**Hand-over after the visit: craft for indoor racing halls**

The customer runs a chain of indoor drone-racing halls. Visitors fly the hall's own craft through video goggles, crash them all evening, and the hall's workshop mends them. They want a brushless tiny whoop: a small quadcopter with guarded rotors and a live camera. They would take 3,000 a year.

What they need:

- 65 mm class, measured diagonally from motor to motor.
- It stores in a 90 x 90 x 40 mm case pocket, with the video aerial folded.
- No more than 33 g ready to fly.
- Full thrust at least twice the weight, and three minutes' flight on a charge.
- It will hit gate posts at 3 m/s. It must fly on, and the cell must stay in.
- Spectators stand close, so blades must not be reachable from the side.
- Visitors change cells by hand, without tools.
- The workshop swaps motors and propellers without soldering, and sets the craft up by a micro USB lead without undoing a screw.
- The video channel is changed from outside. Lying upside down must not change it.
- Video at 5.8 GHz, 25 mW at most.

What it must fit:

- Their cells: one-cell 3.8 V, 250 mAh sticks, 11.5 mm wide, 6.0 to 6.5 thick, 57 long over the PH 2.0 socket.
- Their spare motors: 0603 size, 20,000 rpm/V, 9 mm across, three M1.4 holes on a 6.6 mm circle, 0.8 mm shaft.
- The usual whoop board mounting, four points on a 26 mm square, so that another flight board can go in.

It flies indoors, in dry halls at room temperature.

Our maker moulds small plastic parts and assembles circuit boards. It cannot print flexible plastics, and polycarbonate does not fill walls under 1 mm in its moulds.

The designer's answer:

## What a lap and a crash ask for

I design for 30 g with leads. Twice that weight is 60 g of thrust, so 15 g (0.15 N) a rotor.

At 3 m/s the craft carries ½ × 0.030 × 3² = 0.135 J. The 6.8 g cell carries 0.031 J of that and will try to slide out. Three minutes on 250 mAh allows 5.0 A on average.

## Fitting rotors, board and cell into 65 mm

The motors stand at x ±23.5 and y ±22.6 mm, a diagonal of 65.2 mm. The cell lies lengthwise underneath, the flight board above it, and camera and video transmitter share a canopy on top.

| Choice | Taken | Alternative, and why it loses |
|---|---|---|
| Rotor | 31 mm | 40 mm with the same tip gap and duct wall makes the craft 90.8 mm long, over the pocket |
| Board | turned 45°, posts on the craft's axes, 18.4 mm out | Square to the craft, each post stands 14.2 mm from a rotor axis, inside the duct |
| Cell | open bay below | Under the canopy, every change means two screws |
| Cell's grip | soft sleeve with pressing ribs | A rigid bay for 6.5 mm leaves a 6.0 mm cell loose |
| Frame | polypropylene (PP) | Polycarbonate adds about 1.3 g and does not fill the 0.9 mm cage walls |
| Motor leads | plugged | Soldered leads save about 0.6 g but fail the no-solder rule |

## Ducts that guard and give

Each duct is 34.8 mm outside, with a wall 1.0 mm thick at its lower edge, from 9.4 to 16.2 mm above the floor. The blade tips run at about 12.3 to 14.1 mm, so the ring covers them from the side. The motor seats stand only 2.2 mm above the floor, which leaves 0.5 mm under the screw heads. On seats 3.2 mm high, the blades near the hub would rise 0.5 mm above the ring, where a finger laid across it could touch them. The tip gap is about 1.0 mm.

The ring cannot stop the craft within that gap: 0.135 J over 1 mm is a mean force of 135 N. In a full hit the duct bends into the blades. The frame therefore needs a tough plastic that springs back, and PP is also the lightest here.

Three struts, 2.8 x 1.0 mm, carry each motor seat. Pressing on a propeller with 5 N puts 1.7 N on each strut. Over 11 mm and a section modulus of 0.47 mm³ that is 20 MPa with both ends held, and 40 MPa if the duct end turns. PP yields near 30 MPa. The shaft must therefore be supported through the seat's 3 mm hole during pressing.

## One rotor's drive

- **Needed:** 0.15 N from an open 31 mm disc takes at least 1.4 W (T^1.5/√(2ρA)).
- **Motor:** 0.48 mN·m/A × 2.5 A = 1.2 mN·m. At an estimated 50,000 rpm that is 6.3 W, so the rotor may be as poor as 22% efficient.
- **Reducer:** none. The propeller sits on the shaft.
- **Bearings:** the motor's two bronze bushes guide the shaft, and a washer and clip take the upward pull of about 0.17 N.
- **Grip:** 1.2 mN·m at 0.4 mm radius is 3 N, left to three flats that bite 0.03 mm into the shaft's line. Moulding scatter and creep can use up that bite, so the hold must be tested; if it slips, the flats go deeper.

The blades are nylon, 0.75 to 0.85 mm thick measured upright, with 0.35 mm edges, as thin as the moulds fill. Thinner blades would fly better.

## Holding a cell that varies

A sleeve snaps between the cage's two hoops. A 6.5 mm cell lifts the two ribs under the sleeve's roof by 0.75 mm, a 6.0 mm one by 0.25 mm. I estimate 11 N and 4 N of grip. The cell then slips 0.031 J / 11 N = 2.8 mm in the 3 m/s hit, or 7.7 mm if thin. Both ends stay open, so the cell can be shifted to trim the balance. But slips add up: four hits one way move a thin cell 31 mm, and 29 mm frees it. It needs a stop that opens by hand, which isn't in the model yet.

## A quiet gyro and a camera without screws

The flight board floats in four silicone grommets, because the rotors shake it at about 830 Hz. Screws on the front and rear posts seat on the post and squeeze the grommet's inner rim from 4.3 to 3.8 mm. The side posts take the canopy's screws.

The camera looks 15° up, which levels the view when the craft pitches forward. Two arms in the canopy snap round its barrel, and the transmitter board's nose wedges it from behind.

The channel button's top lies about 0.5 mm below the roof's skin at its centre.

## Pieces and how they are made

| Piece | Material | Process | What it asks of the shape |
|---|---|---|---|
| Frame | PP | injection moulding, two halves, no slides | 1° draft; 3° where steel shuts on steel |
| Canopy | PP | injection moulding, slides for windows and lens | even 0.8 mm skin; roof holes along the pull |
| Propellers, 2 + 2 | PA6 | injection moulding | hollow hub; one mould for each hand |
| Grommet, 4 | silicone | compression moulding | round, with a bore formed by two pins |
| Battery sleeve | TPU | injection moulding, as it cannot be printed | bore opens from its middle to both ends |
| Button | acetal | turned | one set-up from bar |
| Main and transmitter boards | FR4 | etched, placed, reflowed; through-hole sockets soldered after | routed outlines |

At 3,000 a year, moulds suit the plastic pieces. The button is simple enough to turn.

Bought: motors, camera, connectors, switch, cell, battery plug made up with its fuse, and screws.

## Wires

Each motor's three leads go once round the inner strut, so a tug stops there, then into a keyed plug under the board. The battery pair crosses the rear bridge in a saddle, under the canopy's tail. Two video wires and a twisted supply pair join board and canopy. They are soldered, and long enough to lift the canopy aside.

## Building and mending

1. Set each motor in its seat and screw it from below.
2. Snap in the sleeve from above.
3. Push the grommets into the board's corners, press the board on the posts and drive two screws.
4. Plug in the motors from below and press on the propellers.
5. Clip the camera into the canopy, drop in the button and screw in the transmitter.
6. Slide in the cell, and screw down the canopy.

A motor comes out after three screws and one plug, once its leads are unwound from the strut. The USB socket faces down behind the cage and is free once the cell is out.

## Check against the brief

| Target | Verdict |
|---|---|
| 65 mm class | Met: 65.2 mm |
| 90 x 90 x 40 mm | Met: 81.8 x 80.0 x 34.0 mm; the aerial, even unfolded, ends under 38 mm up and within that length |
| 33 g | Met by estimate: 28 g, about 30 g with leads; to be weighed |
| Thrust twice the weight | To be tested in bursts: an estimated 17 g a rotor gives 2.3 at 30 g, but if the plugs cannot stand about 9 A for a burst, the target is missed |
| Three minutes | Likely missed in hard flying: 1.3 A a motor plus 0.6 A for electronics gives 2.6 min with the cell run flat. It needs 1.1 A a motor. Bought propellers with thinner blades must be tried; if none gets there, I ask the buyer whether 2.6 min will do |
| 3 m/s hit | To be tested, for the ducts and for the cell's grip, above all with 6.0 mm cells. The cell needs its stop first; if a bent duct stops or breaks a rotor, the tip gap must grow |
| Blades guarded from the side | Met: even near the hub the blades stay about 0.5 mm below the ring's top, so a straight, finger-thick probe laid across it touches none. It can touch the hubs, smooth domes that stand 4.6 mm above the ring, and a finger pushed into a duct from above or below still meets the blades |
| Cell by hand | No tool needed: the plug pulls off and the cell slides out against about 11 N. Whether the plug is cool enough to hold awaits the heat test |
| Motor and propeller without solder | Met only if the spare motors' leads end in the 1.25 mm three-pin plug, which I must ask the buyer; if not, plugs must be crimped on |
| USB without screws | Met, with the cell out |
| Channel button | Met with a pen tip, which the 2.1 mm hole admits; a bare fingertip is to be tested. Met upside down: the skin, 0.5 mm higher, keeps a flat floor from pressing it |
| 25 mW at 5.8 GHz | To be tested |
| Cells, motors, 26 mm square | Met in the fixing sizes; another flight board's sockets must also clear the cell's cage |

Weak spots, the first, second and last with tests still to pass:

- Full throttle draws about 10.6 A through a PH connector rated at 2 A, and 2.5 A through motor plugs rated at 1 A. Short flights give some relief, but a hot plug burns fingers, so the flight board also limits how long high current lasts. A heat test of flight after flight must still set that limit, by what both plugs stand. Average flight, at 5.8 A and 1.3 A a motor, is over both ratings too. A plug that then runs hot must give way to a larger type, and for the cell's I must ask the buyer. Twice the weight takes bursts of about 9 A: 10 × (15/17)^1.5 for the motors and 0.6 for the electronics.
- The main board may overheat in still air. It relies on the rotors' air and must be measured before release.
- A new canopy with its camera needs soldering.
- The plug is the only isolation. A chafed lead could set the cell alight, so a chip fuse in the plug's potting guards the red lead. It is rated at 12 A, as full throttle takes 4 × 2.5 + 0.6 = 10.6 A. A test must still show that it carries full throttle and opens on a short.

Propellers with thinner blades are not in the model that follows. Their trial, the heat test, the main board's measurement, the fuse's test, the test of the propellers' hold and the table's open points hold up release.

design.py (build123d, millimetres) builds the pieces and their assembly, and ends with product, the parts list, where each made piece names the folder of its shop programs. Its other words: bodies: what moves as one, the first standing still; joins: how the copies of a body hold; joints: a tree, each at 0 in the pose drawn; after: joints that move first; holds_by: the pair that keeps a setting, or hand, or load; loose: taken away before the rest moves; stops: copies that meet at the end of a range; cables: drawn only; order: each copy with the way it comes from, and how far; show: about six seconds of the product at work; comes_out: pulls right out; bends: pressed aside as the other moves; yearly: how many are made in a year; spec: the ratings, loads, sizes and flows of such a product; turn: leaves its place by turning; drives: what moves each axis; balances: it walks, flies, swims or balances. Part 1 of 2:

FILE: design.py
"""65 mm brushless whoop quadcopter. +x is forward, +y is left.

It stands opened for service: the canopy lies tipped on its wires over the front left duct and the
battery plug lies on the floor. Canopy pieces and plug are placed where they work, then moved by
CANOPY_OFF and PLUG_OFF.
"""
import functools
import math

from build123d import *


# ---- Rotors: Betaflight's order 1 to 4; x sign, y sign, clockwise from above, blade angle at rest
ROTOR_X, ROTOR_Y = 23.5, 22.6
ROTORS = {"rear right": (-1, -1, True, 1), "front right": (1, -1, False, 53),
          "rear left": (-1, 1, False, 33), "front left": (1, 1, True, 34)}

# ---- Frame
DRAFT, SHUT_OFF = 1, 3  # the lean of walls, and of edges along which the mould shuts steel on steel
DUCT_BOTTOM, DUCT_TOP, DUCT_IN_R, DUCT_OUT_R = 9.4, 16.2, 16.4, 17.4
DUCT_MOUTH = 0.25
SEAT_D, SEAT_T, SEAT_TOP, SEAT_HOLE = 10, 1, 2.2, 3  # so low that all of each blade runs below its duct's top
NEST_WALL, NEST_H, NEST_PLAY, NEST_LEAD, SEAT_SCREW_HOLE = 0.7, 0.8, 0.05, 0.3, 1.6  # a half ring round each of a motor's lugs
STRUT_W, STRUT_T, STRUT_BLEND = 2.8, SEAT_T, 1.5
STUD_D, STUD_AT, STUD_TOP = 1.8, 15.8, 10.4  # a round ejector pad where each strut meets its duct
INNER_STRUT = 30  # between the inner strut and the craft's axis
BRIDGE_T, BRIDGE_H, BRIDGE_HALF, BRIDGE_BOW = 1, 2.8, 7, 0.8
SIDE_BRIDGE_Y, REAR_BRIDGE_X, REAR_BRIDGE_H = 25.9, -26.4, 4.2
SADDLE_Y, SADDLE_W, SADDLE_Z = 3.2, 3.6, 14.4  # the battery lead's way under the canopy's tail
ARROW_TIP_X, ARROW_ROOT_X, ARROW_H = 29.5, 22.2, 3.6
BOARD_PITCH = 26  # whoop board standard: four posts on a 26 mm square
POST_R = BOARD_PITCH / math.sqrt(2)
POST_D, POST_TOP, PILOT_D = 2.5, 15.3, 1
POST_LEAD, POST_LEAD_ANGLE, PILOT_MOUTH = 0.6, 15, 1.25
PAD_D, PAD_T, PEDESTAL_D, PEDESTAL_TOP, PEDESTAL_CORE = 7, 1, 4.6, 11.5, 2.6
WEB_OUTLINE = [(0, -1.2), (2.6, -1.7), (9, -5), (7, 2.2), (2.6, 1), (0, 1)]  # half of a side pad's web
TAB_W, TAB_END, TAB_MARK_Y, TAB_MARK_DEPTH = 2.4, 23.6, 21.8, 0.15  # a flat tab outboard of each side post
RIB_T, RIB_BOTTOM, GUSSET_Y, GUSSET_TOP = 1.3, 7.8, 5.3, 14.6
SHOE_EDGE, USB_CLEAR_X = 0.3, -15.9  # the pedestals run on under their pads as flat shoes; the rear pad ends at the USB socket
CAGE_HALF, CAGE_WALL, CAGE_FLOOR = 6.95, 0.9, 0.9
CAGE_END, CAGE_ARCH, CAGE_ARCH_TOP = 9, 4.4, 6.6
CAGE_KNEE, CAGE_REACH = 2, 14.2  # from this height the cage's walls widen out to the ducts
CAGE_WEB_X, CAGE_WEB = 7.5, [(17, 9), (12, 13)]  # in plan, from each corner of the cage into its duct
PAD_TOP, PEDESTAL_CORE_TOP = DUCT_BOTTOM + PAD_T, PEDESTAL_TOP - CAGE_WALL

# ---- Motor 0603, heights from its mounting face
MOTOR_PCD, MOTOR_THREAD, MOTOR_PITCH = 6.6, 1.4, 0.3  # whoop motor standard: 3 x M1.4 on 6.6
LUG_D, LUG_T, BASE_D, TUBE_D, TUBE_TOP = 2.5, 1.8, 4.4, 2.4, 7.3
SHAFT_D, SHAFT_END, SHAFT_TOP, GROOVE_D, RUN_PLAY = 0.8, -0.6, 13.6, 0.55, 0.03
BUSH_D, BUSH_L, BUSH_LOW = 1.7, 1.5, 0.4
WASHER_D, WASHER_T, CLIP_D, CLIP_T = 1.6, 0.2, 1.5, 0.2
STACK_D, STACK_H, STACK_Z, TEETH, TOOTH_W, YOKE_D = 6, 3, 3.7, 9, 0.5, 3.2
SHOE_T, SLOT_W, COIL_T, END_TURN = 0.3, 0.55, 0.28, 0.6
MAGNETS, MAGNET_ARC, MAGNET_H, AIR_GAP = 12, 24, 3.6, 0.2
BELL_D, RING_T, RING_Z, RING_TOP = 9, 0.4, 3, 7.8
BELL_TOP, BELL_BOSS_D, BELL_BOSS_TOP, BELL_VENTS, VENT_D, VENT_R = 9, 2.6, 9.6, 6, 1.7, 2.7

# ---- Propeller, heights from the hub's underside
PROP_D, BLADES, HUB_D, HUB_SHOULDER, HUB_H, HUB_WALL = 31, 4, 7, 4.3, 9, 1
PROP_TUBE_D, PROP_BORE, PROP_GRIP, PROP_LEAD = 2.8, 0.86, 0.03, 0.25  # three flats in the bore stand PROP_GRIP into the shaft
BLADE_EDGE = 0.35  # blades and edges are as thin as the shop's moulds fill
# station, trailing edge y and z, leading edge y and z, camber, thickness measured upright
BLADE_ROWS = [(1.9, 1.6, 0.45, -1.7, 3.0, 0.15, 0.9), (3.5, 1.9, 0.45, -3.2, 3.7, 0.25, 0.85), (6, 2, 0.5, -4.0, 3.7, 0.35, 0.85),
              (8.5, 2, 0.55, -4.3, 3.5, 0.35, 0.8), (11, 2, 0.6, -3.6, 3.0, 0.3, 0.8), (13.5, 2, 0.65, -2.7, 2.5, 0.25, 0.75),
              (15.8, 2, 0.7, -1.8, 2.05, 0.2, 0.75)]
PROP_Z = SEAT_TOP + BELL_BOSS_TOP

# ---- Main board: its own x points to the front right, its y to the front left
BOARD_TURN, BOARD_Z, BOARD_T = -45, 13.2, 1
BOARD_HALF, EAR_HALF, EAR_START, BOARD_HOLE = 13.4, 14.5, 9.6, 3.6
GROMMET_D, GROMMET_TOP, GROMMET_EDGE = 5.2, 15.8, 0.5
GROMMET_GRIP, GROMMET_LEAD = 0.3, 0.5  # tight by so much on the post and in the board's fork
# motor sockets under the board, in the order of ROTORS: x, y, turn
SOCKETS = [(5.2, -11.8, 0), (11.8, -4.4, 90), (-11.8, 4.4, 270), (-5.6, 11.8, 180)]
# Molex PicoBlade 53047-0310, with its pins through the board, as no surface socket with hold-down pads fits beside the cage
SOCKET_SIZE, SOCKET_WALL, SOCKET_FLOOR = (5.5, 3.2, 4.2), 0.5, 1.2
MOTOR_PIN_PITCH, MOTOR_PIN_Y, MOTOR_PIN, MOTOR_PIN_HOLE, MOTOR_PIN_GRIP, MOTOR_PLUG_H = 1.25, -0.45, 0.3, 0.5, 0.04, 4
# USB micro B, upright, on the holes of Wuerth 614105150721: five pins and two legs of its shell go through the board
USB_AT, USB_SIZE, USB_SHELL = (-9.75, -9.75, -45), (7.5, 2.4, 5.2), 0.25
USB_PINS, USB_PIN_HOLE = [(0.65 * k, -0.78 if k % 2 else 0.22) for k in range(-2, 3)], 0.44
USB_LEG_PITCH, USB_LEG_SLOT, TAIL_PLAY, TAIL_L = 7.15, (0.35, 1.35), 0.15, BOARD_T + 0.3
BATTERY_PADS, BATTERY_HOLE = {"+": (-11.9, -2.2), "-": (-11.9, -4.5)}, 1.3
VIDEO_PADS = {"CAM": (-1.4, 12.4), "VTX": (0.2, 12.4), "GND": (1.8, 12.4), "5V": (3.4, 12.4)}
RX_AERIAL_PAD, WIRE_HOLE, WIRE_PAD = (12.5, 9), 0.6, 1.1

# ---- Canopy, drawn where it is screwed down
RIM_Z, CANOPY_WALL, CAMERA_TILT = 16.4, 0.8, 15
SKIRT = 0.2  # the skin runs on so far under the rim, and is cut off there
# station at the rim, top, half width at the waist, half width at the rim
CANOPY_ROWS = [(-27, 17.1, 2.3, 2.45), (-25.2, 18.7, 4, 4.5), (-21.5, 21.4, 5.1, 6.1), (-15.5, 25.3, 6.2, 7.7),
               (-9, 28.5, 7.6, 15), (-2, 31, 8.9, 34), (4, 32.5, 9.2, 33), (13, 33.7, 7.9, 9.9),
               (18.5, 34, 6.9, 7.2), (21.3, 33.1, 6.6, 6.9), (22.6, 31.3, 6.1, 6.4)]
CANOPY_STATIONS = [-27, -26.1, -24.8, -23, -20.7, -18, -15, -12, -9.5, -7, -4.5, -2, 0.5, 3, 5.5, 8, 10.5, 13, 15.5, 17.7, 19.4, 20.7, 21.7, 22.6]
NOSE_X, TAIL_X = CANOPY_ROWS[-1][0], CANOPY_ROWS[0][0]
SCALLOP_AT, SCALLOP_R, WING_TIP, WING_CORNER = (22, 25.2), 18.2, 24.4, 1.5
WING_BOSS_D, WING_SEAT_D, WING_SEAT_Z = 4.9, 3.3, 16.6
WING_RIB_T, WING_RIB_PITCH, WING_RIB = 0.75, 3, [(POST_R, RIM_Z - 0.3), (12, RIM_Z), (9, 20), (9, 25), (POST_R, 25)]  # two under each wing
WING_HOLE = 1.4  # clear of the screw, whose head draws the wing down on its post
CHIN_W, CHIN_H = 7.4, 0.9
WINDOW, WINDOW_CORNER = [(5.2, 28.7), (1.2, 28.3), (-2.9, 26.8), (0.2, 21.2), (4.8, 23)], 0.5
ROOF_VENT = [(11.3, 1.5), (10, 3.8), (8.3, 3.8), (9.6, 1.5)]  # the left one, in plan
AERIAL_HOLE_X, AERIAL_HOLE_D = -21.5, 1.8
CLIP_BARB, CLIP_BOTTOM, CLIP_RIB = 0.35, 20, 0.9
CHEEK_T, JAW_X, JAW_GRIP, JAW_BARB, JAW_RAMP = 0.8, 14.5, 0.05, 0.5, 1.1  # the camera's two clip arms
VTX_BOSSES, VTX_BOSS_D, VTX_PILOT_DEPTHS = [(5.2, 0), (-8.6, 0)], 2.6, (6.8, 3.8)
BUTTON_AT, BUTTON_D, BUTTON_TOP, BUTTON_PLAY, BUTTON_EDGE = (-4.2, 3.4), 1.8, 30.5, 0.3, 0.3  # flush, under any floor that the craft can lie on
BUTTON_FLANGE_D, BUTTON_FLANGE_T, BUTTON_GUIDE_D = 2.8, 0.6, 3.5

# ---- Camera, depths from the lens's face
LENS_Z, LENS_D, LENS_PROUD, LENS_PLAY = 24.2, 10.2, 0.5, 0.1
BEZEL_L, BARREL_D, GLASS_D, GLASS_DEPTH = 2.4, 7, 3.4, 0.9
HOLDER_AT, HOLDER_W, SENSOR_AT = 7.4, 8.6, 10.2
SENSOR_W, SENSOR_H, SENSOR_T = 11.5, 10, 0.8

# ---- Video transmitter
VTX_Z, VTX_T, VTX_HOLE = 24.4, 0.8, 1.4
VTX_OUTLINE, VTX_NOSE_HALF = [(6.5, 6.2), (-2.5, 6.2), (-7, 5.2), (-10.6, 3.6)], 4.4  # its left half
VTX_TOP = VTX_Z + VTX_T
VTX_PADS = {"5V": (-8.9, -2.9), "GND": (-7.2, -3.6), "AERIAL": (-7.7, 3.7), "SHIELD": (-9.2, 2.8),
            "VIDEO": (6.6, -2.8), "CAM5V": (6.2, -4.6), "CAMGND": (4.5, -4.9)}
SWITCH_SIZE, SWITCH_KEY_D, SWITCH_TRAVEL = (3, 2.5, 1.1), 1.4, 0.2
SWITCH_KEY_Z, SWITCH_KEY_H = 0.6, 0.8
BUTTON_Z = VTX_TOP + SWITCH_KEY_Z + SWITCH_KEY_H

# ---- Cell, adapter and plug
CELL_W, CELL_H, CELL_L, CELL_REAR, CELL_CORNER = 11.5, 6.5, 51, -25, 1.2
CELL_Z, CELL_TOP = CAGE_FLOOR + CELL_H / 2, CAGE_FLOOR + CELL_H
# The cell is a friction fit, open at both ends so that the pilot can trim it. The adapter is a sleeve of TPU 95A
ADAPTER_L, ADAPTER_BARB, ADAPTER_EAR, ADAPTER_PLAY, ADAPTER_LEAD = 8.6, 0.5, 0.9, 0.1, 0.6
ADAPTER_ROOF_Z, ADAPTER_ROOF_T = 7.9, 2.3
GRIP_Y, GRIP_W, GRIP_RAMP, GRIP_PRESS = 3.7, 1.6, 2.6, 0.75  # two ribs under its roof and its walls hold the cell with 11 N, 160 times its weight
PH_PITCH, PH_PIN, PH_NOSE, PH_COLLAR = 2, 0.5, (4.6, 4.8, 3.3), (1.6, 5.8, 4.5)  # JST PH, 2 pins
PLUG_SIZE, PLUG_SLOT, POTTING_L = (6.4, 6, 4.6), (2.2, 1), 2.4
FUSE_SIZE, FUSE_Z = (0.8, 3.2, 1.6), 0.9  # a 1206 chip fuse at the plug's back, on the red lead's side of the potting
BATTERY_WIRE_D = 1.7
PLUG_MOUTH_X = CELL_REAR - PH_COLLAR[0]

# ---- Wires to the canopy: gathered over the main board, then the supply pair twisted from the rim inward
VIDEO_WIRE_D, KNOT = 0.8, (8.3, 7.8, 21.5)
TWIST, TWIST_STEPS = ((-2, 1.5, 15.7), (-9, 3.5, 18.8)), 6

# ---- Screws: thread, length, head diameter, head height
MOTOR_SCREW = (MOTOR_THREAD, 2.5, 2.4, 0.7)
POST_SCREW = (1.2, 4, 3, 0.9)  # on the front and rear post its head seats, and squeezes the grommet by 12%
VTX_SCREW = (1.2, 4, 2.2, 0.7)
TAPPING_PITCH = 0.4

# ---- The way off: the canopy rises and tips, the plug draws back and swings down
CANOPY_RISE, CANOPY_TIP, CANOPY_PIVOT, CANOPY_AXIS = 28.2, 52, (0, -4.6, 19), (-0.69, 0.54, -0.09)
PLUG_DRAW, PLUG_SWING, PLUG_PIVOT, PLUG_AXIS = 23.3, 72.4, (-62.3, -5.8, 0), (0.51, -0.07, -0.86)

BELOW = (Align.CENTER, Align.CENTER, Align.MAX)
ABOVE = (Align.CENTER, Align.CENTER, Align.MIN)


def tan(degrees):
    return math.tan(math.radians(degrees))


def swung(pivot, axis, angle):
    return Pos(pivot) * Location((0, 0, 0), axis, angle) * Pos(pivot).inverse()


def rod(d, z0, z1, at=(0, 0), taper=0.0):
    """An upright round from z0 to z1 that narrows by taper on its way."""
    end = d / 2 - abs(z1 - z0) * tan(taper)
    plane = Plane((*at, z0), z_dir=(0, 0, math.copysign(1, z1 - z0)))
    return Solid.make_cone(d / 2, end, abs(z1 - z0), plane) if taper else Solid.make_cylinder(d / 2, abs(z1 - z0), plane)


def motor_place(sx, sy):
    """A motor's mounting face; its +x, where the leads leave, runs along the inner strut."""
    heading = math.degrees(math.atan2(-sy * tan(INNER_STRUT), -sx))
    return Location((sx * ROTOR_X, sy * ROTOR_Y, SEAT_TOP), (0, 0, heading))


MOTORS = [motor_place(sx, sy) for sx, sy, *_ in ROTORS.values()]
LUGS = PolarLocations(MOTOR_PCD / 2, 3, start_angle=60).local_locations
POSTS = {"front": (POST_R, 0), "rear": (-POST_R, 0), "left": (0, POST_R), "right": (0, -POST_R)}
BOARD = Location((0, 0, BOARD_Z), (0, 0, BOARD_TURN))
SOCKET_PLACES = [BOARD * Pos(x, y) * Rot(0, 0, turn) for x, y, turn in SOCKETS]
MOTOR_PINS = [(k * MOTOR_PIN_PITCH, MOTOR_PIN_Y) for k in (-1, 0, 1)]
USB = Pos(USB_AT[:2]) * Rot(0, 0, USB_AT[2])  # on the main board
LENS_X = NOSE_X - (LENS_Z - RIM_Z) * tan(CAMERA_TILT)
CAMERA = Pos(LENS_X, 0, LENS_Z) * Rot(0, 90 - CAMERA_TILT, 0) * Pos(0, 0, LENS_PROUD)  # it looks along its +z
CANOPY_OFF = swung(CANOPY_PIVOT, CANOPY_AXIS, CANOPY_TIP) * Pos(0, 0, CANOPY_RISE)
PLUG_OFF = swung(PLUG_PIVOT, PLUG_AXIS, PLUG_SWING) * Pos(-PLUG_DRAW, 0, 0)
PLUG = PLUG_OFF * Pos(PLUG_MOUTH_X, 0, CELL_Z)


def camera_x(depth, z):
    """Where a cross-section of the camera, so far behind the lens's face, passes the height z."""
    centre = (CAMERA * Pos(0, 0, -depth)).position
    return centre.X - (z - centre.Z) * tan(CAMERA_TILT)


# ======================================================================== frame

def strut_line(rise):
    """A strut's run in (radius, z): level at the seat, then one arc up to the duct. rise shifts it up, square to itself."""
    start, end = (SEAT_D / 2 - 0.5, SEAT_TOP - SEAT_T / 2), (DUCT_IN_R - 0.2, DUCT_BOTTOM)
    run, high = end[0] - start[0], end[1] - start[1]
    radius, turn = (run ** 2 + high ** 2) / (2 * high), 2 * math.atan2(high, run)
    return [(start[0] + (radius - rise) * math.sin(a), start[1] + radius - (radius - rise) * math.cos(a)) for a in (0, turn / 2, turn)]


def bridge_plans():
    """Each bridge between two ducts: its plan and its underside."""
    def bowed(apex, turn, high=BRIDGE_H):
        with BuildSketch() as plan:
            with BuildLine():
                for side in (-1, 1):
                    y = apex + side * BRIDGE_T / 2
                    ThreePointArc((-BRIDGE_HALF, y - BRIDGE_BOW), (0, y), (BRIDGE_HALF, y - BRIDGE_BOW))
                    Line((side * BRIDGE_HALF, apex - BRIDGE_BOW - BRIDGE_T / 2), (side * BRIDGE_HALF, apex - BRIDGE_BOW + BRIDGE_T / 2))
            make_face()
        return plan.sketch.rotate(Axis.Z, turn), DUCT_TOP - high

    with BuildSketch() as arrow:
        half = BRIDGE_T / math.sqrt(2)
        Polygon((ARROW_TIP_X + half, 0), (ARROW_ROOT_X + half, BRIDGE_HALF), (ARROW_ROOT_X - half, BRIDGE_HALF), (ARROW_TIP_X - half, 0),
                (ARROW_ROOT_X - half, -BRIDGE_HALF), (ARROW_ROOT_X + half, -BRIDGE_HALF), align=None)
    return [bowed(SIDE_BRIDGE_Y, 0), bowed(SIDE_BRIDGE_Y, 180), bowed(-REAR_BRIDGE_X, 90, REAR_BRIDGE_H), (arrow.sketch, DUCT_TOP - ARROW_H)]


def drafted_slab(thick):
    """A wall across the craft, thickest at the parting."""
    with BuildPart() as slab:
        with BuildSketch(Plane.XZ):
            half = [(thick / 2 - abs(z - DUCT_BOTTOM) * tan(DRAFT), z) for z in (0, DUCT_BOTTOM, DUCT_TOP)]
            Polygon(*half, *[(-x, z) for x, z in half[::-1]], align=None)
        extrude(amount=2 * ROTOR_Y, both=True)
    return slab.part


def post_rib(top):
    """The rib under a post, from duct to duct; top is half of its upper edge, from the duct inward."""
    with BuildPart() as rib:
        with BuildSketch(Plane.YZ):
            half = [(GUSSET_Y, RIB_BOTTOM), (BRIDGE_HALF, DUCT_BOTTOM), *top]
            Polygon(*half, *[(-y, z) for y, z in half[::-1]], align=None)
        extrude(amount=RIB_T, both=True)
        add(drafted_slab(RIB_T), mode=Mode.INTERSECT)
    return rib.part


def board_post():
    """Shoe, pedestal and post. The post's tip tapers to less than the grommet's bore."""
    shoe, neck = PEDESTAL_D / 2, POST_D / 2 - (POST_TOP - POST_LEAD - PEDESTAL_TOP) * tan(DRAFT)
    with BuildPart() as post:
        with BuildSketch(Plane.XZ):
            Polygon((0, RIB_BOTTOM), (shoe - SHOE_EDGE, RIB_BOTTOM), (shoe, RIB_BOTTOM + SHOE_EDGE), (shoe, PEDESTAL_TOP), (POST_D / 2, PEDESTAL_TOP),
                    (neck, POST_TOP - POST_LEAD), (neck - POST_LEAD * tan(POST_LEAD_ANGLE), POST_TOP), (0, POST_TOP), align=None)
        revolve(axis=Axis.Z)
    return post.part


def cage_half(z):
    """Half the cage's inside width at a height."""
    return CAGE_HALF + (z - CAGE_FLOOR) * tan(DRAFT)


def cage_side():
    """The cage from the side: two hoops with an arch between them, widening out to the ducts."""
    foot, arch = CAGE_END - CAGE_KNEE * tan(SHUT_OFF), CAGE_ARCH + CAGE_ARCH_TOP * tan(SHUT_OFF)
    half = [(CAGE_ARCH, CAGE_ARCH_TOP), (arch, 0), (foot, 0), (CAGE_END, CAGE_KNEE), (CAGE_REACH, DUCT_BOTTOM - 0.8), (CAGE_REACH, DUCT_BOTTOM)]
    with BuildPart() as side:
        with BuildSketch(Plane.XZ):
            Polygon(*half, *[(-x, z) for x, z in half[::-1]], align=None)
        extrude(amount=CAGE_END, both=True)
    return side.part


def under_struts():
    """What lies below the struts' middle line."""
    with BuildPart() as below:
        with BuildSketch(Plane.XZ):
            with BuildLine():
                start, middle, end = strut_line(0)
                ThreePointArc(start, middle, end)
                Polyline(end, (DUCT_OUT_R, end[1]), (DUCT_OUT_R, -DUCT_TOP), (start[0], -DUCT_TOP), start)
            make_face()
        revolve(axis=Axis.Z)
    return below.part


@functools.cache
def make_frame():
    lean, nest_r = (DUCT_TOP - DUCT_BOTTOM) * tan(DRAFT), LUG_D / 2 + NEST_PLAY
    with BuildPart() as nest:
        with BuildSketch(Plane.XZ) as rim:
            with Locations((nest_r, SEAT_TOP)):
                Rectangle(NEST_WALL, NEST_H, align=Align.MIN)
            chamfer(rim.vertices().group_by(Axis.Y)[-1].sort_by(Axis.X)[0], NEST_LEAD)
        revolve(axis=Axis.Z, revolution_arc=180)

    with BuildPart() as duct:
        # three struts that blend into duct and seat, and the seat with a nest for each lug
        with BuildSketch(Plane.XZ):
            with BuildLine():
                upper, lower = strut_line(STRUT_T / 2), strut_line(-STRUT_T / 2)
                ThreePointArc(*upper)
                ThreePointArc(*lower)
                Line(upper[0], lower[0])
                Polyline(upper[2], (DUCT_IN_R + 0.2, DUCT_BOTTOM + STRUT_T + 0.4), (DUCT_IN_R + 0.6, DUCT_BOTTOM + 0.2), lower[2])
            make_face()
        revolve(axis=Axis.Z)
        with BuildSketch() as struts:
            Circle(DUCT_OUT_R + 1)
            Circle((DUCT_IN_R + DUCT_OUT_R) / 2, mode=Mode.SUBTRACT)
            Circle(SEAT_D / 2)
            with PolarLocations(DUCT_OUT_R / 2, 3):
                Rectangle(DUCT_OUT_R, STRUT_W)
            fillet([v for v in struts.vertices() if Vector(v).length < DUCT_OUT_R], STRUT_BLEND)
        extrude(amount=DUCT_TOP, mode=Mode.INTERSECT)
        with BuildSketch(Plane.XY.offset(SEAT_TOP)):
            Circle(SEAT_D / 2 - 0.4)
            with Locations(*LUGS):
                Circle(nest_r + NEST_WALL)
                Circle(SEAT_SCREW_HOLE / 2, mode=Mode.SUBTRACT)
            Circle(SEAT_HOLE / 2, mode=Mode.SUBTRACT)
        extrude(amount=-SEAT_T)
        with Locations(*LUGS):
            add(nest.part.rotate(Axis.Z, -90))
        with BuildSketch(Plane.XY.offset(STUD_TOP)):
            with PolarLocations(STUD_AT, 3):
                Circle(STUD_D / 2)
        add(extrude(amount=-DUCT_TOP, mode=Mode.PRIVATE) - under_struts())
        # the ring, with its mouth eased
        with BuildSketch(Plane.XZ) as wall:
            Polygon((DUCT_IN_R, DUCT_BOTTOM), (DUCT_OUT_R, DUCT_BOTTOM), (DUCT_OUT_R - lean, DUCT_TOP), (DUCT_IN_R + lean, DUCT_TOP), align=None)
            fillet(wall.vertices().group_by(Axis.Y)[-1].sort_by(Axis.X)[0], DUCT_MOUTH)
        revolve(axis=Axis.Z)

    with BuildPart() as frame:
        for plan, underside in bridge_plans():
            extrude(plan.moved(Pos(0, 0, underside)), amount=DUCT_TOP - underside, dir=(0, 0, 1), taper=DRAFT)
        with BuildSketch(Plane.YZ.offset(REAR_BRIDGE_X)) as saddle:
            with Locations((SADDLE_Y, SADDLE_Z)):
                Trapezoid(SADDLE_W, DUCT_TOP - SADDLE_Z + 1, 90 + 2 * DRAFT, align=(Align.CENTER, Align.MIN))
            fillet(saddle.vertices().group_by(Axis.Y)[0], 0.6)
        extrude(amount=2 * BRIDGE_T, both=True, mode=Mode.SUBTRACT)
        # pads under the posts, with webs and a tab at the sides; the cage's rails, with a web into each duct
        with BuildSketch(Plane.XY.offset(DUCT_BOTTOM)):
            with Locations(*POSTS.values()):
                Circle(PAD_D / 2)
            with Locations((USB_CLEAR_X, 0)):
                Rectangle(PAD_D, PAD_D, align=(Align.MIN, Align.CENTER), mode=Mode.SUBTRACT)
            with PolarLocations(0, 2):
                half = [(x, POST_R + y) for x, y in WEB_OUTLINE]
                Polygon(*half, *[(-x, y) for x, y in half[-2:0:-1]], align=None)
                Polygon((-TAB_W / 2, POST_R), (TAB_W / 2, POST_R), (TAB_W / 2, TAB_END), (-TAB_W / 2, TAB_END), align=None)
                half = [(CAGE_WEB[0][0], cage_half(DUCT_BOTTOM)), *CAGE_WEB, (CAGE_WEB_X, cage_half(DUCT_BOTTOM) + CAGE_WALL)]
                Polygon(*half, *[(-x, y) for x, y in half[::-1]], align=None)
        extrude(amount=PAD_T)
        with Locations(*[(0, side * TAB_MARK_Y, PAD_TOP) for side in (-1, 1)]):
            Cylinder(STUD_D / 2, TAB_MARK_DEPTH, align=BELOW, mode=Mode.SUBTRACT)
        # a rib under each post; in front and behind it rises to the ducts, and with the shoes it keeps the cell off the USB socket
        cross = post_rib([(BRIDGE_HALF, GUSSET_TOP), (GUSSET_Y, GUSSET_TOP), (GROMMET_D / 2 + 0.2, PEDESTAL_TOP - 0.3), (PEDESTAL_D / 2 - 0.5, PEDESTAL_TOP - 0.3)])
        lengthwise = post_rib([(BRIDGE_HALF, PAD_TOP - PAD_T / 2)]).rotate(Axis.Z, 90)
        for end, at in POSTS.items():
            with Locations(at):
                add(cross if end in ("front", "rear") else lengthwise)
                add(board_post())
            add(rod(PEDESTAL_CORE, CAGE_ARCH_TOP, PEDESTAL_CORE_TOP, at, DRAFT), mode=Mode.SUBTRACT)
            add(rod(PILOT_D, POST_TOP, PAD_TOP, at, DRAFT) + rod(PILOT_MOUTH, POST_TOP, POST_TOP - 0.3, at, 30), mode=Mode.SUBTRACT)
        # battery cage: two hoops under the rails, whose walls run out to the ducts
        with BuildSketch(Plane.YZ) as hoop:
            half = [(0, 0), (cage_half(0) + CAGE_WALL, 0), (cage_half(DUCT_BOTTOM) + CAGE_WALL, DUCT_BOTTOM),
                    (cage_half(DUCT_BOTTOM), DUCT_BOTTOM), (CAGE_HALF, CAGE_FLOOR), (0, CAGE_FLOOR)]
            Polygon(*half[1:-1], *[(-y, z) for y, z in half[-2:0:-1]], align=None)
            fillet(hoop.vertices().group_by(Axis.Y)[0], CAGE_WALL)
        add(extrude(amount=CAGE_REACH, both=True, mode=Mode.PRIVATE) & cage_side())
        # the ducts
        for place in MOTORS:
            add(rod(DUCT_IN_R + DUCT_OUT_R, DUCT_BOTTOM, DUCT_TOP, tuple(place.position)[:2]), mode=Mode.SUBTRACT)
        add([Pos(0, 0, -SEAT_TOP) * place * duct.part for place in MOTORS])
    return frame.part


def grommet_bore():
    """A cone that finds the post, tight on it up to the board's top, and open above for the canopy's spigot."""
    step, tight = BOARD_Z + BOARD_T - PEDESTAL_TOP, POST_D - GROMMET_GRIP
    return rod(tight, GROMMET_LEAD, step) + rod(POST_D, step, POST_TOP), rod(tight, GROMMET_LEAD, 0, taper=-40) + rod(tight + 2 * GROMMET_LEAD * tan(40), 0, -POST_TOP)


def make_grommet():
    high, groove = GROMMET_TOP - PEDESTAL_TOP, BOARD_Z - PEDESTAL_TOP
    with BuildPart() as grommet:
        with BuildSketch(Plane.XZ) as section:
            Rectangle(GROMMET_D / 2, high, align=Align.MIN)
            fillet(section.vertices().group_by(Axis.X)[-1], GROMMET_EDGE)
            with Locations(((BOARD_HOLE + GROMMET_GRIP) / 2, groove)):
                Rectangle(GROMMET_D, BOARD_T, align=Align.MIN, mode=Mode.SUBTRACT)
        revolve(axis=Axis.Z)
        add(list(grommet_bore()), mode=Mode.SUBTRACT)
    return grommet.part


def adapter_bore():
    """The cell's way through the adapter: the cell's own width, with a funnel at both ends."""
    high = ADAPTER_ROOF_Z - CAGE_FLOOR
    with BuildPart() as bore:
        for x, flare in ((0, 0), (ADAPTER_L / 2 - 2 * ADAPTER_LEAD, 0.05), (ADAPTER_L / 2, ADAPTER_LEAD)):
            with BuildSketch(Plane.YZ.offset(x)), Locations((0, CAGE_FLOOR + high / 2)):
                RectangleRounded(CELL_W + 2 * flare, high + flare * 1.6, CELL_CORNER / 2)
        loft(ruled=True)
        mirror(about=Plane.YZ)
    return bore.part


def make_adapter():
    """A soft sleeve between the cage's hoops, with ears on the rails and barbs under the arches. The cell, once in, locks the barbs."""
    outside, barb, catch = CAGE_HALF - ADAPTER_PLAY, cage_half(CAGE_ARCH_TOP) + ADAPTER_BARB, CAGE_ARCH_TOP - ADAPTER_PLAY
    ear, roof = outside + ADAPTER_EAR, ADAPTER_ROOF_Z + ADAPTER_ROOF_T
    with BuildPart() as adapter:
        with BuildSketch(Plane.YZ):
            half = [(outside - 0.5, 0), (outside, 0.5), (outside, catch - 3), (barb, catch - 0.6), (barb, catch), (outside, catch), (outside, PAD_TOP),
                    (ear, PAD_TOP), (ear, PAD_TOP + ADAPTER_EAR), (CELL_W / 2, PAD_TOP + ADAPTER_EAR), (CELL_W / 2 - ADAPTER_EAR, roof)]
            Polygon(*half, *[(-y, z) for y, z in half[::-1]], align=None)
        extrude(amount=ADAPTER_L / 2, both=True, taper=DRAFT / 2)
        add(adapter_bore(), mode=Mode.SUBTRACT)
        # two ribs, ramped at both ends and drawn as far into the cell as the cell lifts them
        with BuildSketch(Plane.XZ):
            half = [(0, CELL_TOP - GRIP_PRESS), (ADAPTER_L / 2 - GRIP_RAMP, CELL_TOP - GRIP_PRESS + 0.03), (ADAPTER_L / 2, ADAPTER_ROOF_Z + ADAPTER_LEAD)]
            Polygon(*half, *[(-x, z) for x, z in half[:0:-1]], align=None)
        rib = extrude(amount=GRIP_W / 2, both=True, mode=Mode.PRIVATE)
        with GridLocations(0, 2 * GRIP_Y, 1, 2):
            add(rib)
    return adapter.part


# ======================================================================== propellers

def blade_section(x, trail_y, trail_z, lead_y, lead_z, camber, thick):
    """A thin cambered section; it leads toward -y."""
    def face(side):
        return [(x, trail_y, trail_z + side * BLADE_EDGE / 2), (x, (trail_y + lead_y) / 2, (trail_z + lead_z) / 2 + camber + side * thick / 2),
                (x, lead_y, lead_z + side * BLADE_EDGE / 2)]
    upper, lower = face(1), face(-1)
    return Wire([Edge.make_spline(upper), Edge.make_line(upper[2], lower[2]), Edge.make_spline(lower[::-1]), Edge.make_line(lower[0], upper[0])])


def propeller_bore(z0, z1):
    """Clear of the shaft but for three flats, which crush on it without stretching the hub."""
    with BuildPart() as bore:
        with BuildSketch(Plane.XY.offset(z0)):
            Circle(PROP_BORE / 2)
            RegularPolygon(SHAFT_D / 2 - PROP_GRIP, 3, major_radius=False, mode=Mode.INTERSECT)
        extrude(amount=z1 - z0)
    return bore.part


@functools.cache
def make_propeller_cw():
    bore = SHAFT_D - 4 * PROP_GRIP  # the section leaves stock for the bore
    with BuildPart() as propeller:
        with PolarLocations(0, BLADES):
            add(Solid.make_loft([blade_section(*row) for row in BLADE_ROWS]))
        add(rod(PROP_D, -1, HUB_H), mode=Mode.INTERSECT)
        add(rod(HUB_D - HUB_WALL, -1, HUB_H), mode=Mode.SUBTRACT)
        # a hollow dome round the tube that grips the shaft
        with BuildSketch(Plane.XZ):
            with BuildLine():
                r, room = HUB_D / 2, HUB_D / 2 - HUB_WALL
                roof = HUB_H - 2 * HUB_WALL
                Polyline((bore / 2, HUB_H), (bore / 2, PROP_LEAD), (bore / 2 + PROP_LEAD, 0), (PROP_TUBE_D / 2 - 0.1, 0), (PROP_TUBE_D / 2, roof))
                Bezier((PROP_TUBE_D / 2, roof), (room - 0.5, roof), (room - 0.1, roof - 1.5), (room - 0.05, HUB_SHOULDER))
                Polyline((room - 0.05, HUB_SHOULDER), (room, 0), (r, 0), (r, HUB_SHOULDER))
                Bezier((r, HUB_SHOULDER), (r - 0.03, HUB_H - 2.1), (r - 1.3, HUB_H - 0.1), (bore / 2, HUB_H))
            make_face()
        revolve(axis=Axis.Z)
        add(propeller_bore(0, HUB_H), mode=Mode.SUBTRACT)
    return propeller.part


def make_propeller_ccw():
    with BuildPart() as propeller:
        add(mirror(make_propeller_cw(), Plane.XZ, mode=Mode.PRIVATE))
    return propeller.part


# ======================================================================== motor, bought as a unit

def sleeve(outer, inner, z0, z1):
    with BuildPart() as part:
        with BuildSketch(Plane.XY.offset(z0)):
            Circle(outer / 2)
            Circle(inner / 2, mode=Mode.SUBTRACT)
        extrude(amount=z1 - z0)
    return part.part


def make_motor_base():
    with BuildPart() as base:
        with BuildSketch():
            Circle(BASE_D / 2)
            with PolarLocations(MOTOR_PCD / 4, 3, start_angle=60):
                SlotCenterToCenter(MOTOR_PCD / 2, LUG_D)
            with Locations(*LUGS):
                Circle(MOTOR_THREAD / 2, mode=Mode.SUBTRACT)
        extrude(amount=LUG_T)
        add(rod(YOKE_D - 0.2, LUG_T, STACK_Z))
        add(rod(TUBE_D, STACK_Z, TUBE_TOP))
        add(rod(BUSH_D, 0, TUBE_TOP), mode=Mode.SUBTRACT)
        add(rod(BUSH_D + 0.5, 0, BUSH_LOW), mode=Mode.SUBTRACT)
    return base.part


def make_motor_bush():
    return sleeve(BUSH_D, SHAFT_D + RUN_PLAY, 0, BUSH_L)


def make_motor_stack():
    with BuildPart() as stack:
        with BuildSketch(Plane.XY.offset(STACK_Z)):
            Circle(STACK_D / 2)
            Circle(STACK_D / 2 - SHOE_T, mode=Mode.SUBTRACT)
            with PolarLocations(STACK_D / 2, TEETH, start_angle=180 / TEETH):
                Rectangle(1, SLOT_W, mode=Mode.SUBTRACT)
            with PolarLocations(STACK_D / 4, TEETH):
                Rectangle(STACK_D / 2 - SHOE_T, TOOTH_W)
            Circle(YOKE_D / 2)
            Circle(TUBE_D / 2, mode=Mode.SUBTRACT)
        extrude(amount=STACK_H)
    return stack.part


def make_motor_winding():
    """Nine coils, and the ring of wire under them that joins them to the three leads."""
    root, tip = YOKE_D / 2 + 0.05, STACK_D / 2 - SHOE_T - 0.1
    with BuildPart() as coil:
        with BuildSketch(Plane.YZ.offset(root)):
            with Locations((0, STACK_Z + STACK_H / 2)):
                RectangleRounded(TOOTH_W + 2 * COIL_T, STACK_H + 2 * END_TURN, TOOTH_W)
                Rectangle(TOOTH_W, STACK_H, mode=Mode.SUBTRACT)
        extrude(amount=tip - root)
    with BuildPart() as winding:
        with PolarLocations(0, TEETH):
            add(coil.part)
        add(sleeve(2 * tip - 0.3, 2 * root + 0.3, STACK_Z - END_TURN - 0.3, STACK_Z - END_TURN + 0.2))
    return winding.part


def make_motor_shaft():
    groove = BUSH_LOW - WASHER_T - RUN_PLAY
    with BuildPart() as shaft:
        add(rod(SHAFT_D, SHAFT_END, SHAFT_TOP))
        chamfer(shaft.edges().filter_by(GeomType.CIRCLE), 0.1)
        add(sleeve(2 * SHAFT_D, GROOVE_D, groove - CLIP_T, groove), mode=Mode.SUBTRACT)
    return shaft.part


def make_motor_washer():
    return sleeve(WASHER_D, SHAFT_D + RUN_PLAY, BUSH_LOW - WASHER_T - RUN_PLAY, BUSH_LOW - RUN_PLAY)


def make_motor_clip():
    with BuildPart() as clip:
        with BuildSketch(Plane.XY.offset(BUSH_LOW - WASHER_T - RUN_PLAY)):
            Circle(CLIP_D / 2)
            Circle(GROOVE_D / 2, mode=Mode.SUBTRACT)
            Rectangle(CLIP_D, GROOVE_D - 0.1, align=(Align.MIN, Align.CENTER), mode=Mode.SUBTRACT)
        extrude(amount=-CLIP_T)
    return clip.part


def make_motor_bell():
    r, spigot = BELL_D / 2, BELL_D / 2 - RING_T
    with BuildPart() as bell:
        with BuildSketch(Plane.XZ):
            Polygon((SHAFT_D / 2, TUBE_TOP + RUN_PLAY), (BUSH_D / 2, TUBE_TOP + RUN_PLAY), (BUSH_D / 2 + 0.4, BELL_TOP - 0.7), (spigot - 0.4, BELL_TOP - 0.7),
                    (spigot - 0.4, RING_TOP - 0.6), (spigot, RING_TOP - 0.6), (spigot, RING_TOP), (r, RING_TOP), (r, BELL_TOP - 0.4), (r - 0.4, BELL_TOP),
                    (BELL_BOSS_D / 2, BELL_TOP), (BELL_BOSS_D / 2, BELL_BOSS_TOP), (SHAFT_D / 2, BELL_BOSS_TOP), align=None)
        revolve(axis=Axis.Z)
        with Locations((0, 0, BELL_TOP)), PolarLocations(VENT_R, BELL_VENTS):
            Hole(VENT_D / 2, 1)
    return bell.part


def make_motor_ring():
    return sleeve(BELL_D, BELL_D - 2 * RING_T, RING_Z, RING_TOP)


def make_motor_magnet():
    with BuildPart() as magnet:
        with BuildSketch(Plane.XZ):
            with Locations((STACK_D / 2 + AIR_GAP, STACK_Z + STACK_H / 2)):
                Rectangle((BELL_D - STACK_D) / 2 - RING_T - AIR_GAP, MAGNET_H, align=(Align.MIN, Align.CENTER))
        revolve(axis=Axis.Z, revolution_arc=MAGNET_ARC)
    return magnet.part


# ======================================================================== boards and connectors

def board_outline():
    """The main board's edge as lines (two points) and arcs (three): a square whose corners fork round the grommets."""
    post, r = BOARD_PITCH / 2, BOARD_HOLE / 2
    step, horn, deepest = EAR_START - (EAR_HALF - BOARD_HALF), post - math.sqrt(r ** 2 - (EAR_HALF - post) ** 2), post - r / math.sqrt(2)
    corner = [(BOARD_HALF, step), (EAR_HALF, EAR_START), (EAR_HALF, horn), (deepest, deepest), (horn, EAR_HALF), (EAR_START, EAR_HALF), (step, BOARD_HALF)]
    corners = [[(x * c - y * s, x * s + y * c) for x, y in corner] for c, s in ((1, 0), (0, 1), (-1, 0), (0, -1))]
    return [run for a, b in zip(corners, corners[1:] + corners[:1]) for run in (a[0:2], a[1:3], a[2:5], a[4:6], a[5:7], [a[6], b[0]])]


def make_main_board():
    with BuildPart() as board:
        with BuildSketch():
            with BuildLine():
                for run in board_outline():
                    (Line if len(run) == 2 else ThreePointArc)(*run)
            make_face()
            with Locations(*BATTERY_PADS.values()):
                Circle(BATTERY_HOLE / 2, mode=Mode.SUBTRACT)
            with Locations(*VIDEO_PADS.values()):
                Circle(WIRE_HOLE / 2, mode=Mode.SUBTRACT)
            with Locations(*[Location((x, y), turn) for x, y, turn in SOCKETS]), Locations(*MOTOR_PINS):
                Circle(MOTOR_PIN_HOLE / 2, mode=Mode.SUBTRACT)
            with Locations(USB):
                with Locations(*USB_PINS):
                    Circle(USB_PIN_HOLE / 2, mode=Mode.SUBTRACT)
                with GridLocations(USB_LEG_PITCH, 0, 2, 1):
                    SlotOverall(*USB_LEG_SLOT[::-1], rotation=90, mode=Mode.SUBTRACT)
        extrude(amount=BOARD_T)
    return board.part


def vtx_outline():
    """Its nose bears on the camera's sloping back, so that its two screws wedge the camera against the clip arms."""
    half = [(camera_x(SENSOR_AT + SENSOR_T, VTX_TOP), VTX_NOSE_HALF), *VTX_OUTLINE]
    return half + [(x, -y) for x, y in half[::-1]]


def make_transmitter_board():
    with BuildPart() as board:
        with BuildSketch():
            Polygon(*vtx_outline(), align=None)
            with Locations(*VTX_BOSSES):
                Circle(VTX_HOLE / 2, mode=Mode.SUBTRACT)
            with Locations(*VTX_PADS.values()):
                Circle(WIRE_HOLE / 2, mode=Mode.SUBTRACT)
        extrude(amount=VTX_T)
    return board.part


def motor_plug_plan(play):
    """The keyed outline that socket and plug share."""
    long, wide, _ = SOCKET_SIZE
    with BuildSketch() as plan:
        Rectangle(long - 2 * SOCKET_WALL - play, wide - 2 * SOCKET_WALL - play)
        with Locations((0, -SOCKET_WALL)):
            Rectangle(2 * MOTOR_PIN_PITCH - play, wide - 2 * SOCKET_WALL)
    return plan.sketch


def make_motor_socket():
    with BuildPart() as socket:
        Box(*SOCKET_SIZE, align=BELOW)
        extrude(motor_plug_plan(0).moved(Pos(0, 0, -SOCKET_FLOOR)), amount=-SOCKET_SIZE[2], mode=Mode.SUBTRACT)
        with Locations((0, 0, TAIL_L)), Locations(*MOTOR_PINS):
            Box(MOTOR_PIN, MOTOR_PIN, TAIL_L + SOCKET_FLOOR + 2, align=BELOW)
    return socket.part


def make_motor_plug():
    with BuildPart() as plug:
        extrude(motor_plug_plan(0.04).moved(Pos(0, 0, -SOCKET_FLOOR)), amount=-MOTOR_PLUG_H)
        with Locations((0, 0, -SOCKET_SIZE[2] - 0.2)):
            Box(SOCKET_SIZE[0] - 0.4, SOCKET_SIZE[1] - 2 * SOCKET_WALL, 0.6, align=BELOW)
        with Locations((0, 0, -SOCKET_FLOOR)), Locations(*MOTOR_PINS):
            Box(MOTOR_PIN - MOTOR_PIN_GRIP, MOTOR_PIN, 2.2, align=BELOW, mode=Mode.SUBTRACT)  # the contacts pinch the pins
            with Locations((0, 0, -MOTOR_PLUG_H)):
                Box(0.8, 0.8, 1.2, align=ABOVE, mode=Mode.SUBTRACT)
    return plug.part


def make_usb_socket():
    long, wide, deep = USB_SIZE
    with BuildPart() as usb:
        with BuildSketch() as shell:
            Rectangle(long, wide)
            chamfer(shell.vertices().group_by(Axis.Y)[0], 0.8)
        extrude(amount=-deep)
        with BuildSketch(Plane.XY.offset(-deep)):
            add(shell.sketch)
            offset(amount=-USB_SHELL, kind=Kind.INTERSECTION)
            with Locations((0, 0.35)):
                Rectangle(5, 0.6, mode=Mode.SUBTRACT)
        extrude(amount=3.5, mode=Mode.SUBTRACT)
        with BuildSketch(Plane.XY.offset(TAIL_L)):
            with Locations(*USB_PINS):
                Circle((USB_PIN_HOLE - TAIL_PLAY) / 2)
            with GridLocations(USB_LEG_PITCH, 0, 2, 1):
                Rectangle(USB_LEG_SLOT[0] - TAIL_PLAY, USB_LEG_SLOT[1] - 2 * TAIL_PLAY)
        extrude(amount=-TAIL_L - USB_SHELL)
    return usb.part


def make_switch_case():
    with BuildPart() as case:
        Box(*SWITCH_SIZE, align=ABOVE)
        add(rod(SWITCH_KEY_D + 0.06, SWITCH_KEY_Z - SWITCH_TRAVEL, SWITCH_SIZE[2]), mode=Mode.SUBTRACT)
    return case.part


def make_switch_key():
    with BuildPart() as key:
        add(rod(SWITCH_KEY_D, SWITCH_KEY_Z, SWITCH_KEY_Z + SWITCH_KEY_H))
    return key.part


def make_button():
    with BuildPart() as button:
        add(rod(BUTTON_FLANGE_D, 0, BUTTON_FLANGE_T))
        add(rod(BUTTON_D, BUTTON_FLANGE_T, BUTTON_TOP - BUTTON_Z))
        chamfer(button.edges().group_by(Axis.Z)[-1], BUTTON_EDGE)
    return button.part


# ======================================================================== canopy

def canopy_row(x):
    """Top, waist and rim at any station, on curves through the rows that never overshoot them."""
    rates = [[(v - u) / (b[0] - a[0]) for u, v in zip(a, b)] for a, b in zip(CANOPY_ROWS, CANOPY_ROWS[1:])]
    slopes = [rates[0], *([2 * p * q / (p + q) if p * q > 0 else 0 for p, q in zip(a, b)] for a, b in zip(rates, rates[1:])), rates[-1]]
    k = sum(x > row[0] for row in CANOPY_ROWS[1:-1])
    step = CANOPY_ROWS[k + 1][0] - CANOPY_ROWS[k][0]
    t = (x - CANOPY_ROWS[k][0]) / step
    return [(1 + 2 * t) * (1 - t) ** 2 * a + t * (1 - t) ** 2 * step * p + t * t * (3 - 2 * t) * b + t * t * (t - 1) * step * q
            for a, b, p, q in zip(CANOPY_ROWS[k], CANOPY_ROWS[k + 1], slopes[k], slopes[k + 1])][1:]


def canopy_point(x, t):
    """The skin at station x: t runs from the spine (0) over the waist (1) to the rim (2). Stations lean back like the nose."""
    top, waist, rim = canopy_row(x)
    high = top - RIM_Z + SKIRT
    lean = 0.42 * math.tanh((rim - waist) / (0.24 * high))
    shoulder = waist - 0.4 * lean * high
    crown = [(0, 1), (0.8 * shoulder, 1), (shoulder, 0.85), (waist, 0.45)]
    flare = [(waist, 0.45), (waist + 0.27 * lean * high, 0.18), (waist + 0.32 * lean * high + 0.06 * (rim - waist), 0.125), (rim, 0)]
    u = t if t <= 1 else t - 1
    weights = [(1 - u) ** 3, 3 * u * (1 - u) ** 2, 3 * u * u * (1 - u), u ** 3]
    y, rise = (sum(w * p[i] for w, p in zip(weights, crown if t <= 1 else flare)) for i in (0, 1))
    up = rise * high - SKIRT
    return Vector(x - up * tan(CAMERA_TILT), y, RIM_Z + up)


def canopy_section(x, wall):
    """One station of the skin, or of the room a wall inside it; it runs on below the rim."""
    across = Vector(1, 0, tan(CAMERA_TILT)).normalized()
    half = []
    for t in (0, 0.25, 0.5, 0.75, 1, 1.2, 1.4, 1.6, 1.8, 2):
        along = canopy_point(x + 0.05, t) - canopy_point(x - 0.05, t)
        normal = along.cross(canopy_point(x, t + 0.01) - canopy_point(x, t - 0.01)).normalized()
        flat = normal - across * normal.dot(across)
        half.append(canopy_point(x, t) - flat.normalized() * (wall / max(flat.length, 0.65)))
    half[0] = Vector(half[0].X, 0, half[0].Z)
    points = [Vector(p.X, -p.Y, p.Z) for p in half[:0:-1]] + half
    foot = RIM_Z - 2
    feet = [Vector(x + 2 * tan(CAMERA_TILT), side * (half[-1].Y + 0.1), foot) for side in (1, -1)]
    return Wire([Edge.make_spline(points, parameters=list(range(len(points)))), *Wire.make_polygon([points[-1], *feet, points[0]], close=False).edges()])


@functools.cache
def canopy_plan():
    """All that lies above the rim, less a scallop round each duct."""
    with BuildPart() as plan:
        with BuildSketch(Plane.XY.offset(RIM_Z)) as outline:
            Rectangle(-2 * TAIL_X + 4, 2 * WING_TIP)
            with GridLocations(2 * SCALLOP_AT[0], 2 * SCALLOP_AT[1], 2, 2):
                Circle(SCALLOP_R, mode=Mode.SUBTRACT)
            fillet([v for v in outline.vertices() if abs(v.Y) > WING_TIP - 0.1], WING_CORNER)
        extrude(amount=20)
    return plan.part


@functools.cache
def canopy_body(wall=0.0):
    """The canopy as one solid, or with a wall, the room in it."""
    tail, nose = TAIL_X + 2 * wall, NOSE_X - wall
    return Solid.make_loft([canopy_section(tail + (x - TAIL_X) * (nose - tail) / (NOSE_X - TAIL_X), wall) for x in CANOPY_STATIONS])

def camera_clips():
    """Two arms hang from the roof. Their cheeks close by their draft on the holder's flats and stop the camera's board; their jaws snap
    round the barrel from below. Behind the board, a barb on each wall keeps the camera until the transmitter is screwed in."""
    roof, flat = max(row[1] for row in CANOPY_ROWS), HOLDER_W / 2
    lean, mouth = (roof - CLIP_BOTTOM) * tan(DRAFT / 2), BARREL_D / 2 - JAW_BARB
    edge, back = SENSOR_W / 2, camera_x(SENSOR_AT + SENSOR_T, VTX_TOP)
    with BuildPart() as clips:
        with BuildSketch(Plane.YZ.offset(JAW_X + CLIP_RIB)):
            Polygon((flat, CLIP_BOTTOM), (flat + CHEEK_T, CLIP_BOTTOM), (flat + CHEEK_T + lean, roof), (flat - lean, roof), align=None)
        extrude(amount=-SENSOR_AT)
        with BuildSketch(Plane.XZ):
            Polygon((camera_x(SENSOR_AT, CLIP_BOTTOM), CLIP_BOTTOM), (JAW_X + CLIP_RIB - lean, CLIP_BOTTOM), (JAW_X + CLIP_RIB, roof), (camera_x(SENSOR_AT, roof), roof), align=None)
        extrude(amount=edge, both=True, mode=Mode.INTERSECT)
        with BuildSketch(Plane.YZ.offset(JAW_X - lean)):
            Polygon((mouth + JAW_RAMP / 2, CLIP_BOTTOM), (flat + CHEEK_T / 2, CLIP_BOTTOM), (flat + CHEEK_T / 2, roof), (mouth - lean, roof), (mouth, CLIP_BOTTOM + JAW_RAMP / 2), align=None)
        jaw = extrude(amount=CLIP_RIB + lean, mode=Mode.PRIVATE)
        with BuildSketch(Plane.XZ):
            Polygon((JAW_X, CLIP_BOTTOM), (JAW_X + CLIP_RIB - lean, CLIP_BOTTOM), (JAW_X + CLIP_RIB, roof), (JAW_X - lean, roof), align=None)
        add(jaw & extrude(amount=edge, both=True, mode=Mode.PRIVATE))
        with BuildSketch(Plane.XY.offset(CLIP_BOTTOM + 3.5)):
            Polygon((back - 0.05, edge - CLIP_BARB), (back - 0.05, SENSOR_W), (back - CLIP_RIB - 0.1, SENSOR_W), (back - CLIP_RIB - 0.1, edge + 0.1), (back - 0.25, edge - CLIP_BARB), align=None)
        extrude(amount=roof - CLIP_BOTTOM, dir=(0, 0, 1))
        mirror(about=Plane.XZ)
    return clips.part


def wing_ribs():
    with BuildPart() as ribs:
        with BuildSketch(Plane.XY.offset(GROMMET_TOP)):
            with GridLocations(WING_RIB_PITCH, 0, 2, 1):
                Rectangle(WING_RIB_T, 2 * WING_TIP)
        extrude(amount=10, taper=-DRAFT)
        with BuildSketch(Plane.YZ):
            Polygon(*WING_RIB, align=None)
            mirror(about=Plane.YZ)
        extrude(amount=WING_RIB_PITCH, both=True, mode=Mode.INTERSECT)
    return ribs.part


@functools.cache
def canopy_inside():
    """Bosses and ribs, trimmed to the middle of the wall."""
    top = max(row[1] for row in CANOPY_ROWS)
    with BuildPart() as inside:
        for at in VTX_BOSSES:
            add(rod(VTX_BOSS_D, VTX_TOP, top, at, -DRAFT))
        add(rod(BUTTON_GUIDE_D, BUTTON_Z + BUTTON_FLANGE_T + BUTTON_PLAY, top, BUTTON_AT, -DRAFT))
        add(camera_clips())
        for side in ("left", "right"):
            add(rod(WING_BOSS_D, GROMMET_TOP, top, POSTS[side]))
            add(rod(POST_D - 0.1, GROMMET_TOP, POST_TOP, POSTS[side], 5))  # a spigot that finds the grommet and seats on the post
        add(wing_ribs())
        add(canopy_body(CANOPY_WALL / 2), mode=Mode.INTERSECT)
        with BuildSketch(Plane.XZ):
            nose = NOSE_X - CANOPY_WALL
            Polygon((nose + 0.1, RIM_Z - CHIN_H), (NOSE_X, RIM_Z - CHIN_H), (NOSE_X, RIM_Z), (nose, RIM_Z), align=None)
        extrude(amount=CHIN_W / 2, both=True)
        for at, depth in zip(VTX_BOSSES, VTX_PILOT_DEPTHS):
            add(rod(PILOT_D, VTX_TOP, VTX_TOP + depth, at, DRAFT / 2), mode=Mode.SUBTRACT)
    return inside.part


def canopy_roof_holes():
    """Holes along the pull: button, aerial, two vents, and the wing screws' seats."""
    top = max(row[1] for row in CANOPY_ROWS) + 1
    holes = [rod(BUTTON_D + BUTTON_PLAY, BUTTON_Z + BUTTON_FLANGE_T, top, BUTTON_AT), rod(AERIAL_HOLE_D, RIM_Z + 1, top, (AERIAL_HOLE_X, 0))]
    for side in (-1, 1):
        vent = Face(Wire.make_polygon([(x, side * y, top) for x, y in ROOF_VENT]))
        at = (0, side * POST_R)
        holes += [Solid.extrude(vent, (0, 0, -5)), rod(WING_SEAT_D, WING_SEAT_Z, RIM_Z + 5, at) + rod(WING_HOLE, POST_TOP, WING_SEAT_Z, at)]
    return holes


def canopy_side_holes(reach=30):
    """Holes across the pull: the left window, the right window, and the lens hole with the jaws' bore behind it."""
    with BuildSketch(Plane.XZ) as window:
        Polygon(*WINDOW, align=None)
        fillet(window.vertices(), WINDOW_CORNER)
    windows = [Solid.extrude(window.sketch.face().moved(Pos(0, side * VTX_BOSS_D, 0)), (0, side * reach, 0)) for side in (1, -1)]
    nose, jaws = (Pos(x, 0, LENS_Z - (LENS_X - x) * tan(CAMERA_TILT)) * Rot(0, 90, 0) for x in (LENS_X - CANOPY_WALL / 2, JAW_X + CLIP_RIB / 2))
    return [*windows, nose * rod(LENS_D + LENS_PLAY, -LENS_D / 3, reach) + jaws * rod(BARREL_D - JAW_GRIP, -CLIP_RIB / 2 - 0.15, LENS_D / 2)]


@functools.cache
def make_canopy():
    with BuildPart() as canopy:
        add(canopy_body())
        add(canopy_plan(), mode=Mode.INTERSECT)
        add(canopy_body(CANOPY_WALL), mode=Mode.SUBTRACT)
        add(canopy_inside())
        add(canopy_roof_holes() + canopy_side_holes(), mode=Mode.SUBTRACT)
    return canopy.part


# ======================================================================== camera, bought as a unit

def make_camera_lens():
    r = LENS_D / 2
    with BuildPart() as lens:
        with BuildSketch(Plane.XZ):
            Polygon((r - 0.3, 0), (r, -0.3), (r, -BEZEL_L + 0.4), (BARREL_D / 2, -BEZEL_L), (BARREL_D / 2, -HOLDER_AT - 1.5), (GLASS_D / 2, -HOLDER_AT - 1.5),
                    (GLASS_D / 2, -GLASS_DEPTH), (r - 2, -0.6), (r - 1.9, -0.2), (r - 1.3, -0.2), (r - 1.2, 0), align=None)
        revolve(axis=Axis.Z)
    return lens.part


def make_camera_glass():
    with BuildPart() as glass:
        with BuildSketch(Plane.XZ):
            with BuildLine():
                Polyline((0, -GLASS_DEPTH + 0.5), (0, -HOLDER_AT), (GLASS_D / 2, -HOLDER_AT), (GLASS_D / 2, -GLASS_DEPTH))
                TangentArc((0, -GLASS_DEPTH + 0.5), (GLASS_D / 2, -GLASS_DEPTH), tangent=(1, 0))
            make_face()
        revolve(axis=Axis.Z)
    return glass.part


def make_camera_holder():
    with BuildPart() as holder:
        with BuildSketch(Plane.XY.offset(-SENSOR_AT)):
            RectangleRounded(HOLDER_W, HOLDER_W, 1.5)
            Circle(BARREL_D / 2, mode=Mode.SUBTRACT)
        extrude(amount=SENSOR_AT - HOLDER_AT)
    return holder.part


def make_camera_board():
    with BuildPart() as board:
        with BuildSketch(Plane.XY.offset(-SENSOR_AT)) as outline:
            Rectangle(SENSOR_H, SENSOR_W)
            chamfer(outline.vertices(), 1.2)
        extrude(amount=-SENSOR_T)
        with Locations((0, 0, -SENSOR_AT)):
            Box(4, 4.6, 0.7, align=ABOVE)  # the image sensor
    return board.part


# ======================================================================== cell, plug and screws

def make_cell():
    with BuildPart() as cell:
        with BuildSketch(Plane.YZ):
            RectangleRounded(CELL_W, CELL_H, CELL_CORNER)
        extrude(amount=CELL_L)
        chamfer(cell.faces().filter_by(Axis.X).edges(), 0.6)
    return cell.part


def make_cell_socket():
    with BuildPart() as socket:
        Box(*PH_COLLAR, align=(Align.MAX, Align.CENTER, Align.CENTER))
        with Locations((-PH_COLLAR[0], 0, 0)):
            Box(*PH_NOSE, align=(Align.MAX, Align.CENTER, Align.CENTER))
            with Locations((0, 0, PH_NOSE[2] / 2)):
                Box(PLUG_SLOT[0] - 0.1, PLUG_SLOT[1] - 0.1, 0.5, align=(Align.MAX, Align.CENTER, Align.MIN))  # the key
            with GridLocations(0, PH_PITCH, 1, 2):
                Box(PH_NOSE[0], PH_PIN + 0.1, PH_PIN + 0.1, align=(Align.MAX, Align.CENTER, Align.CENTER), mode=Mode.SUBTRACT)
    return socket.part
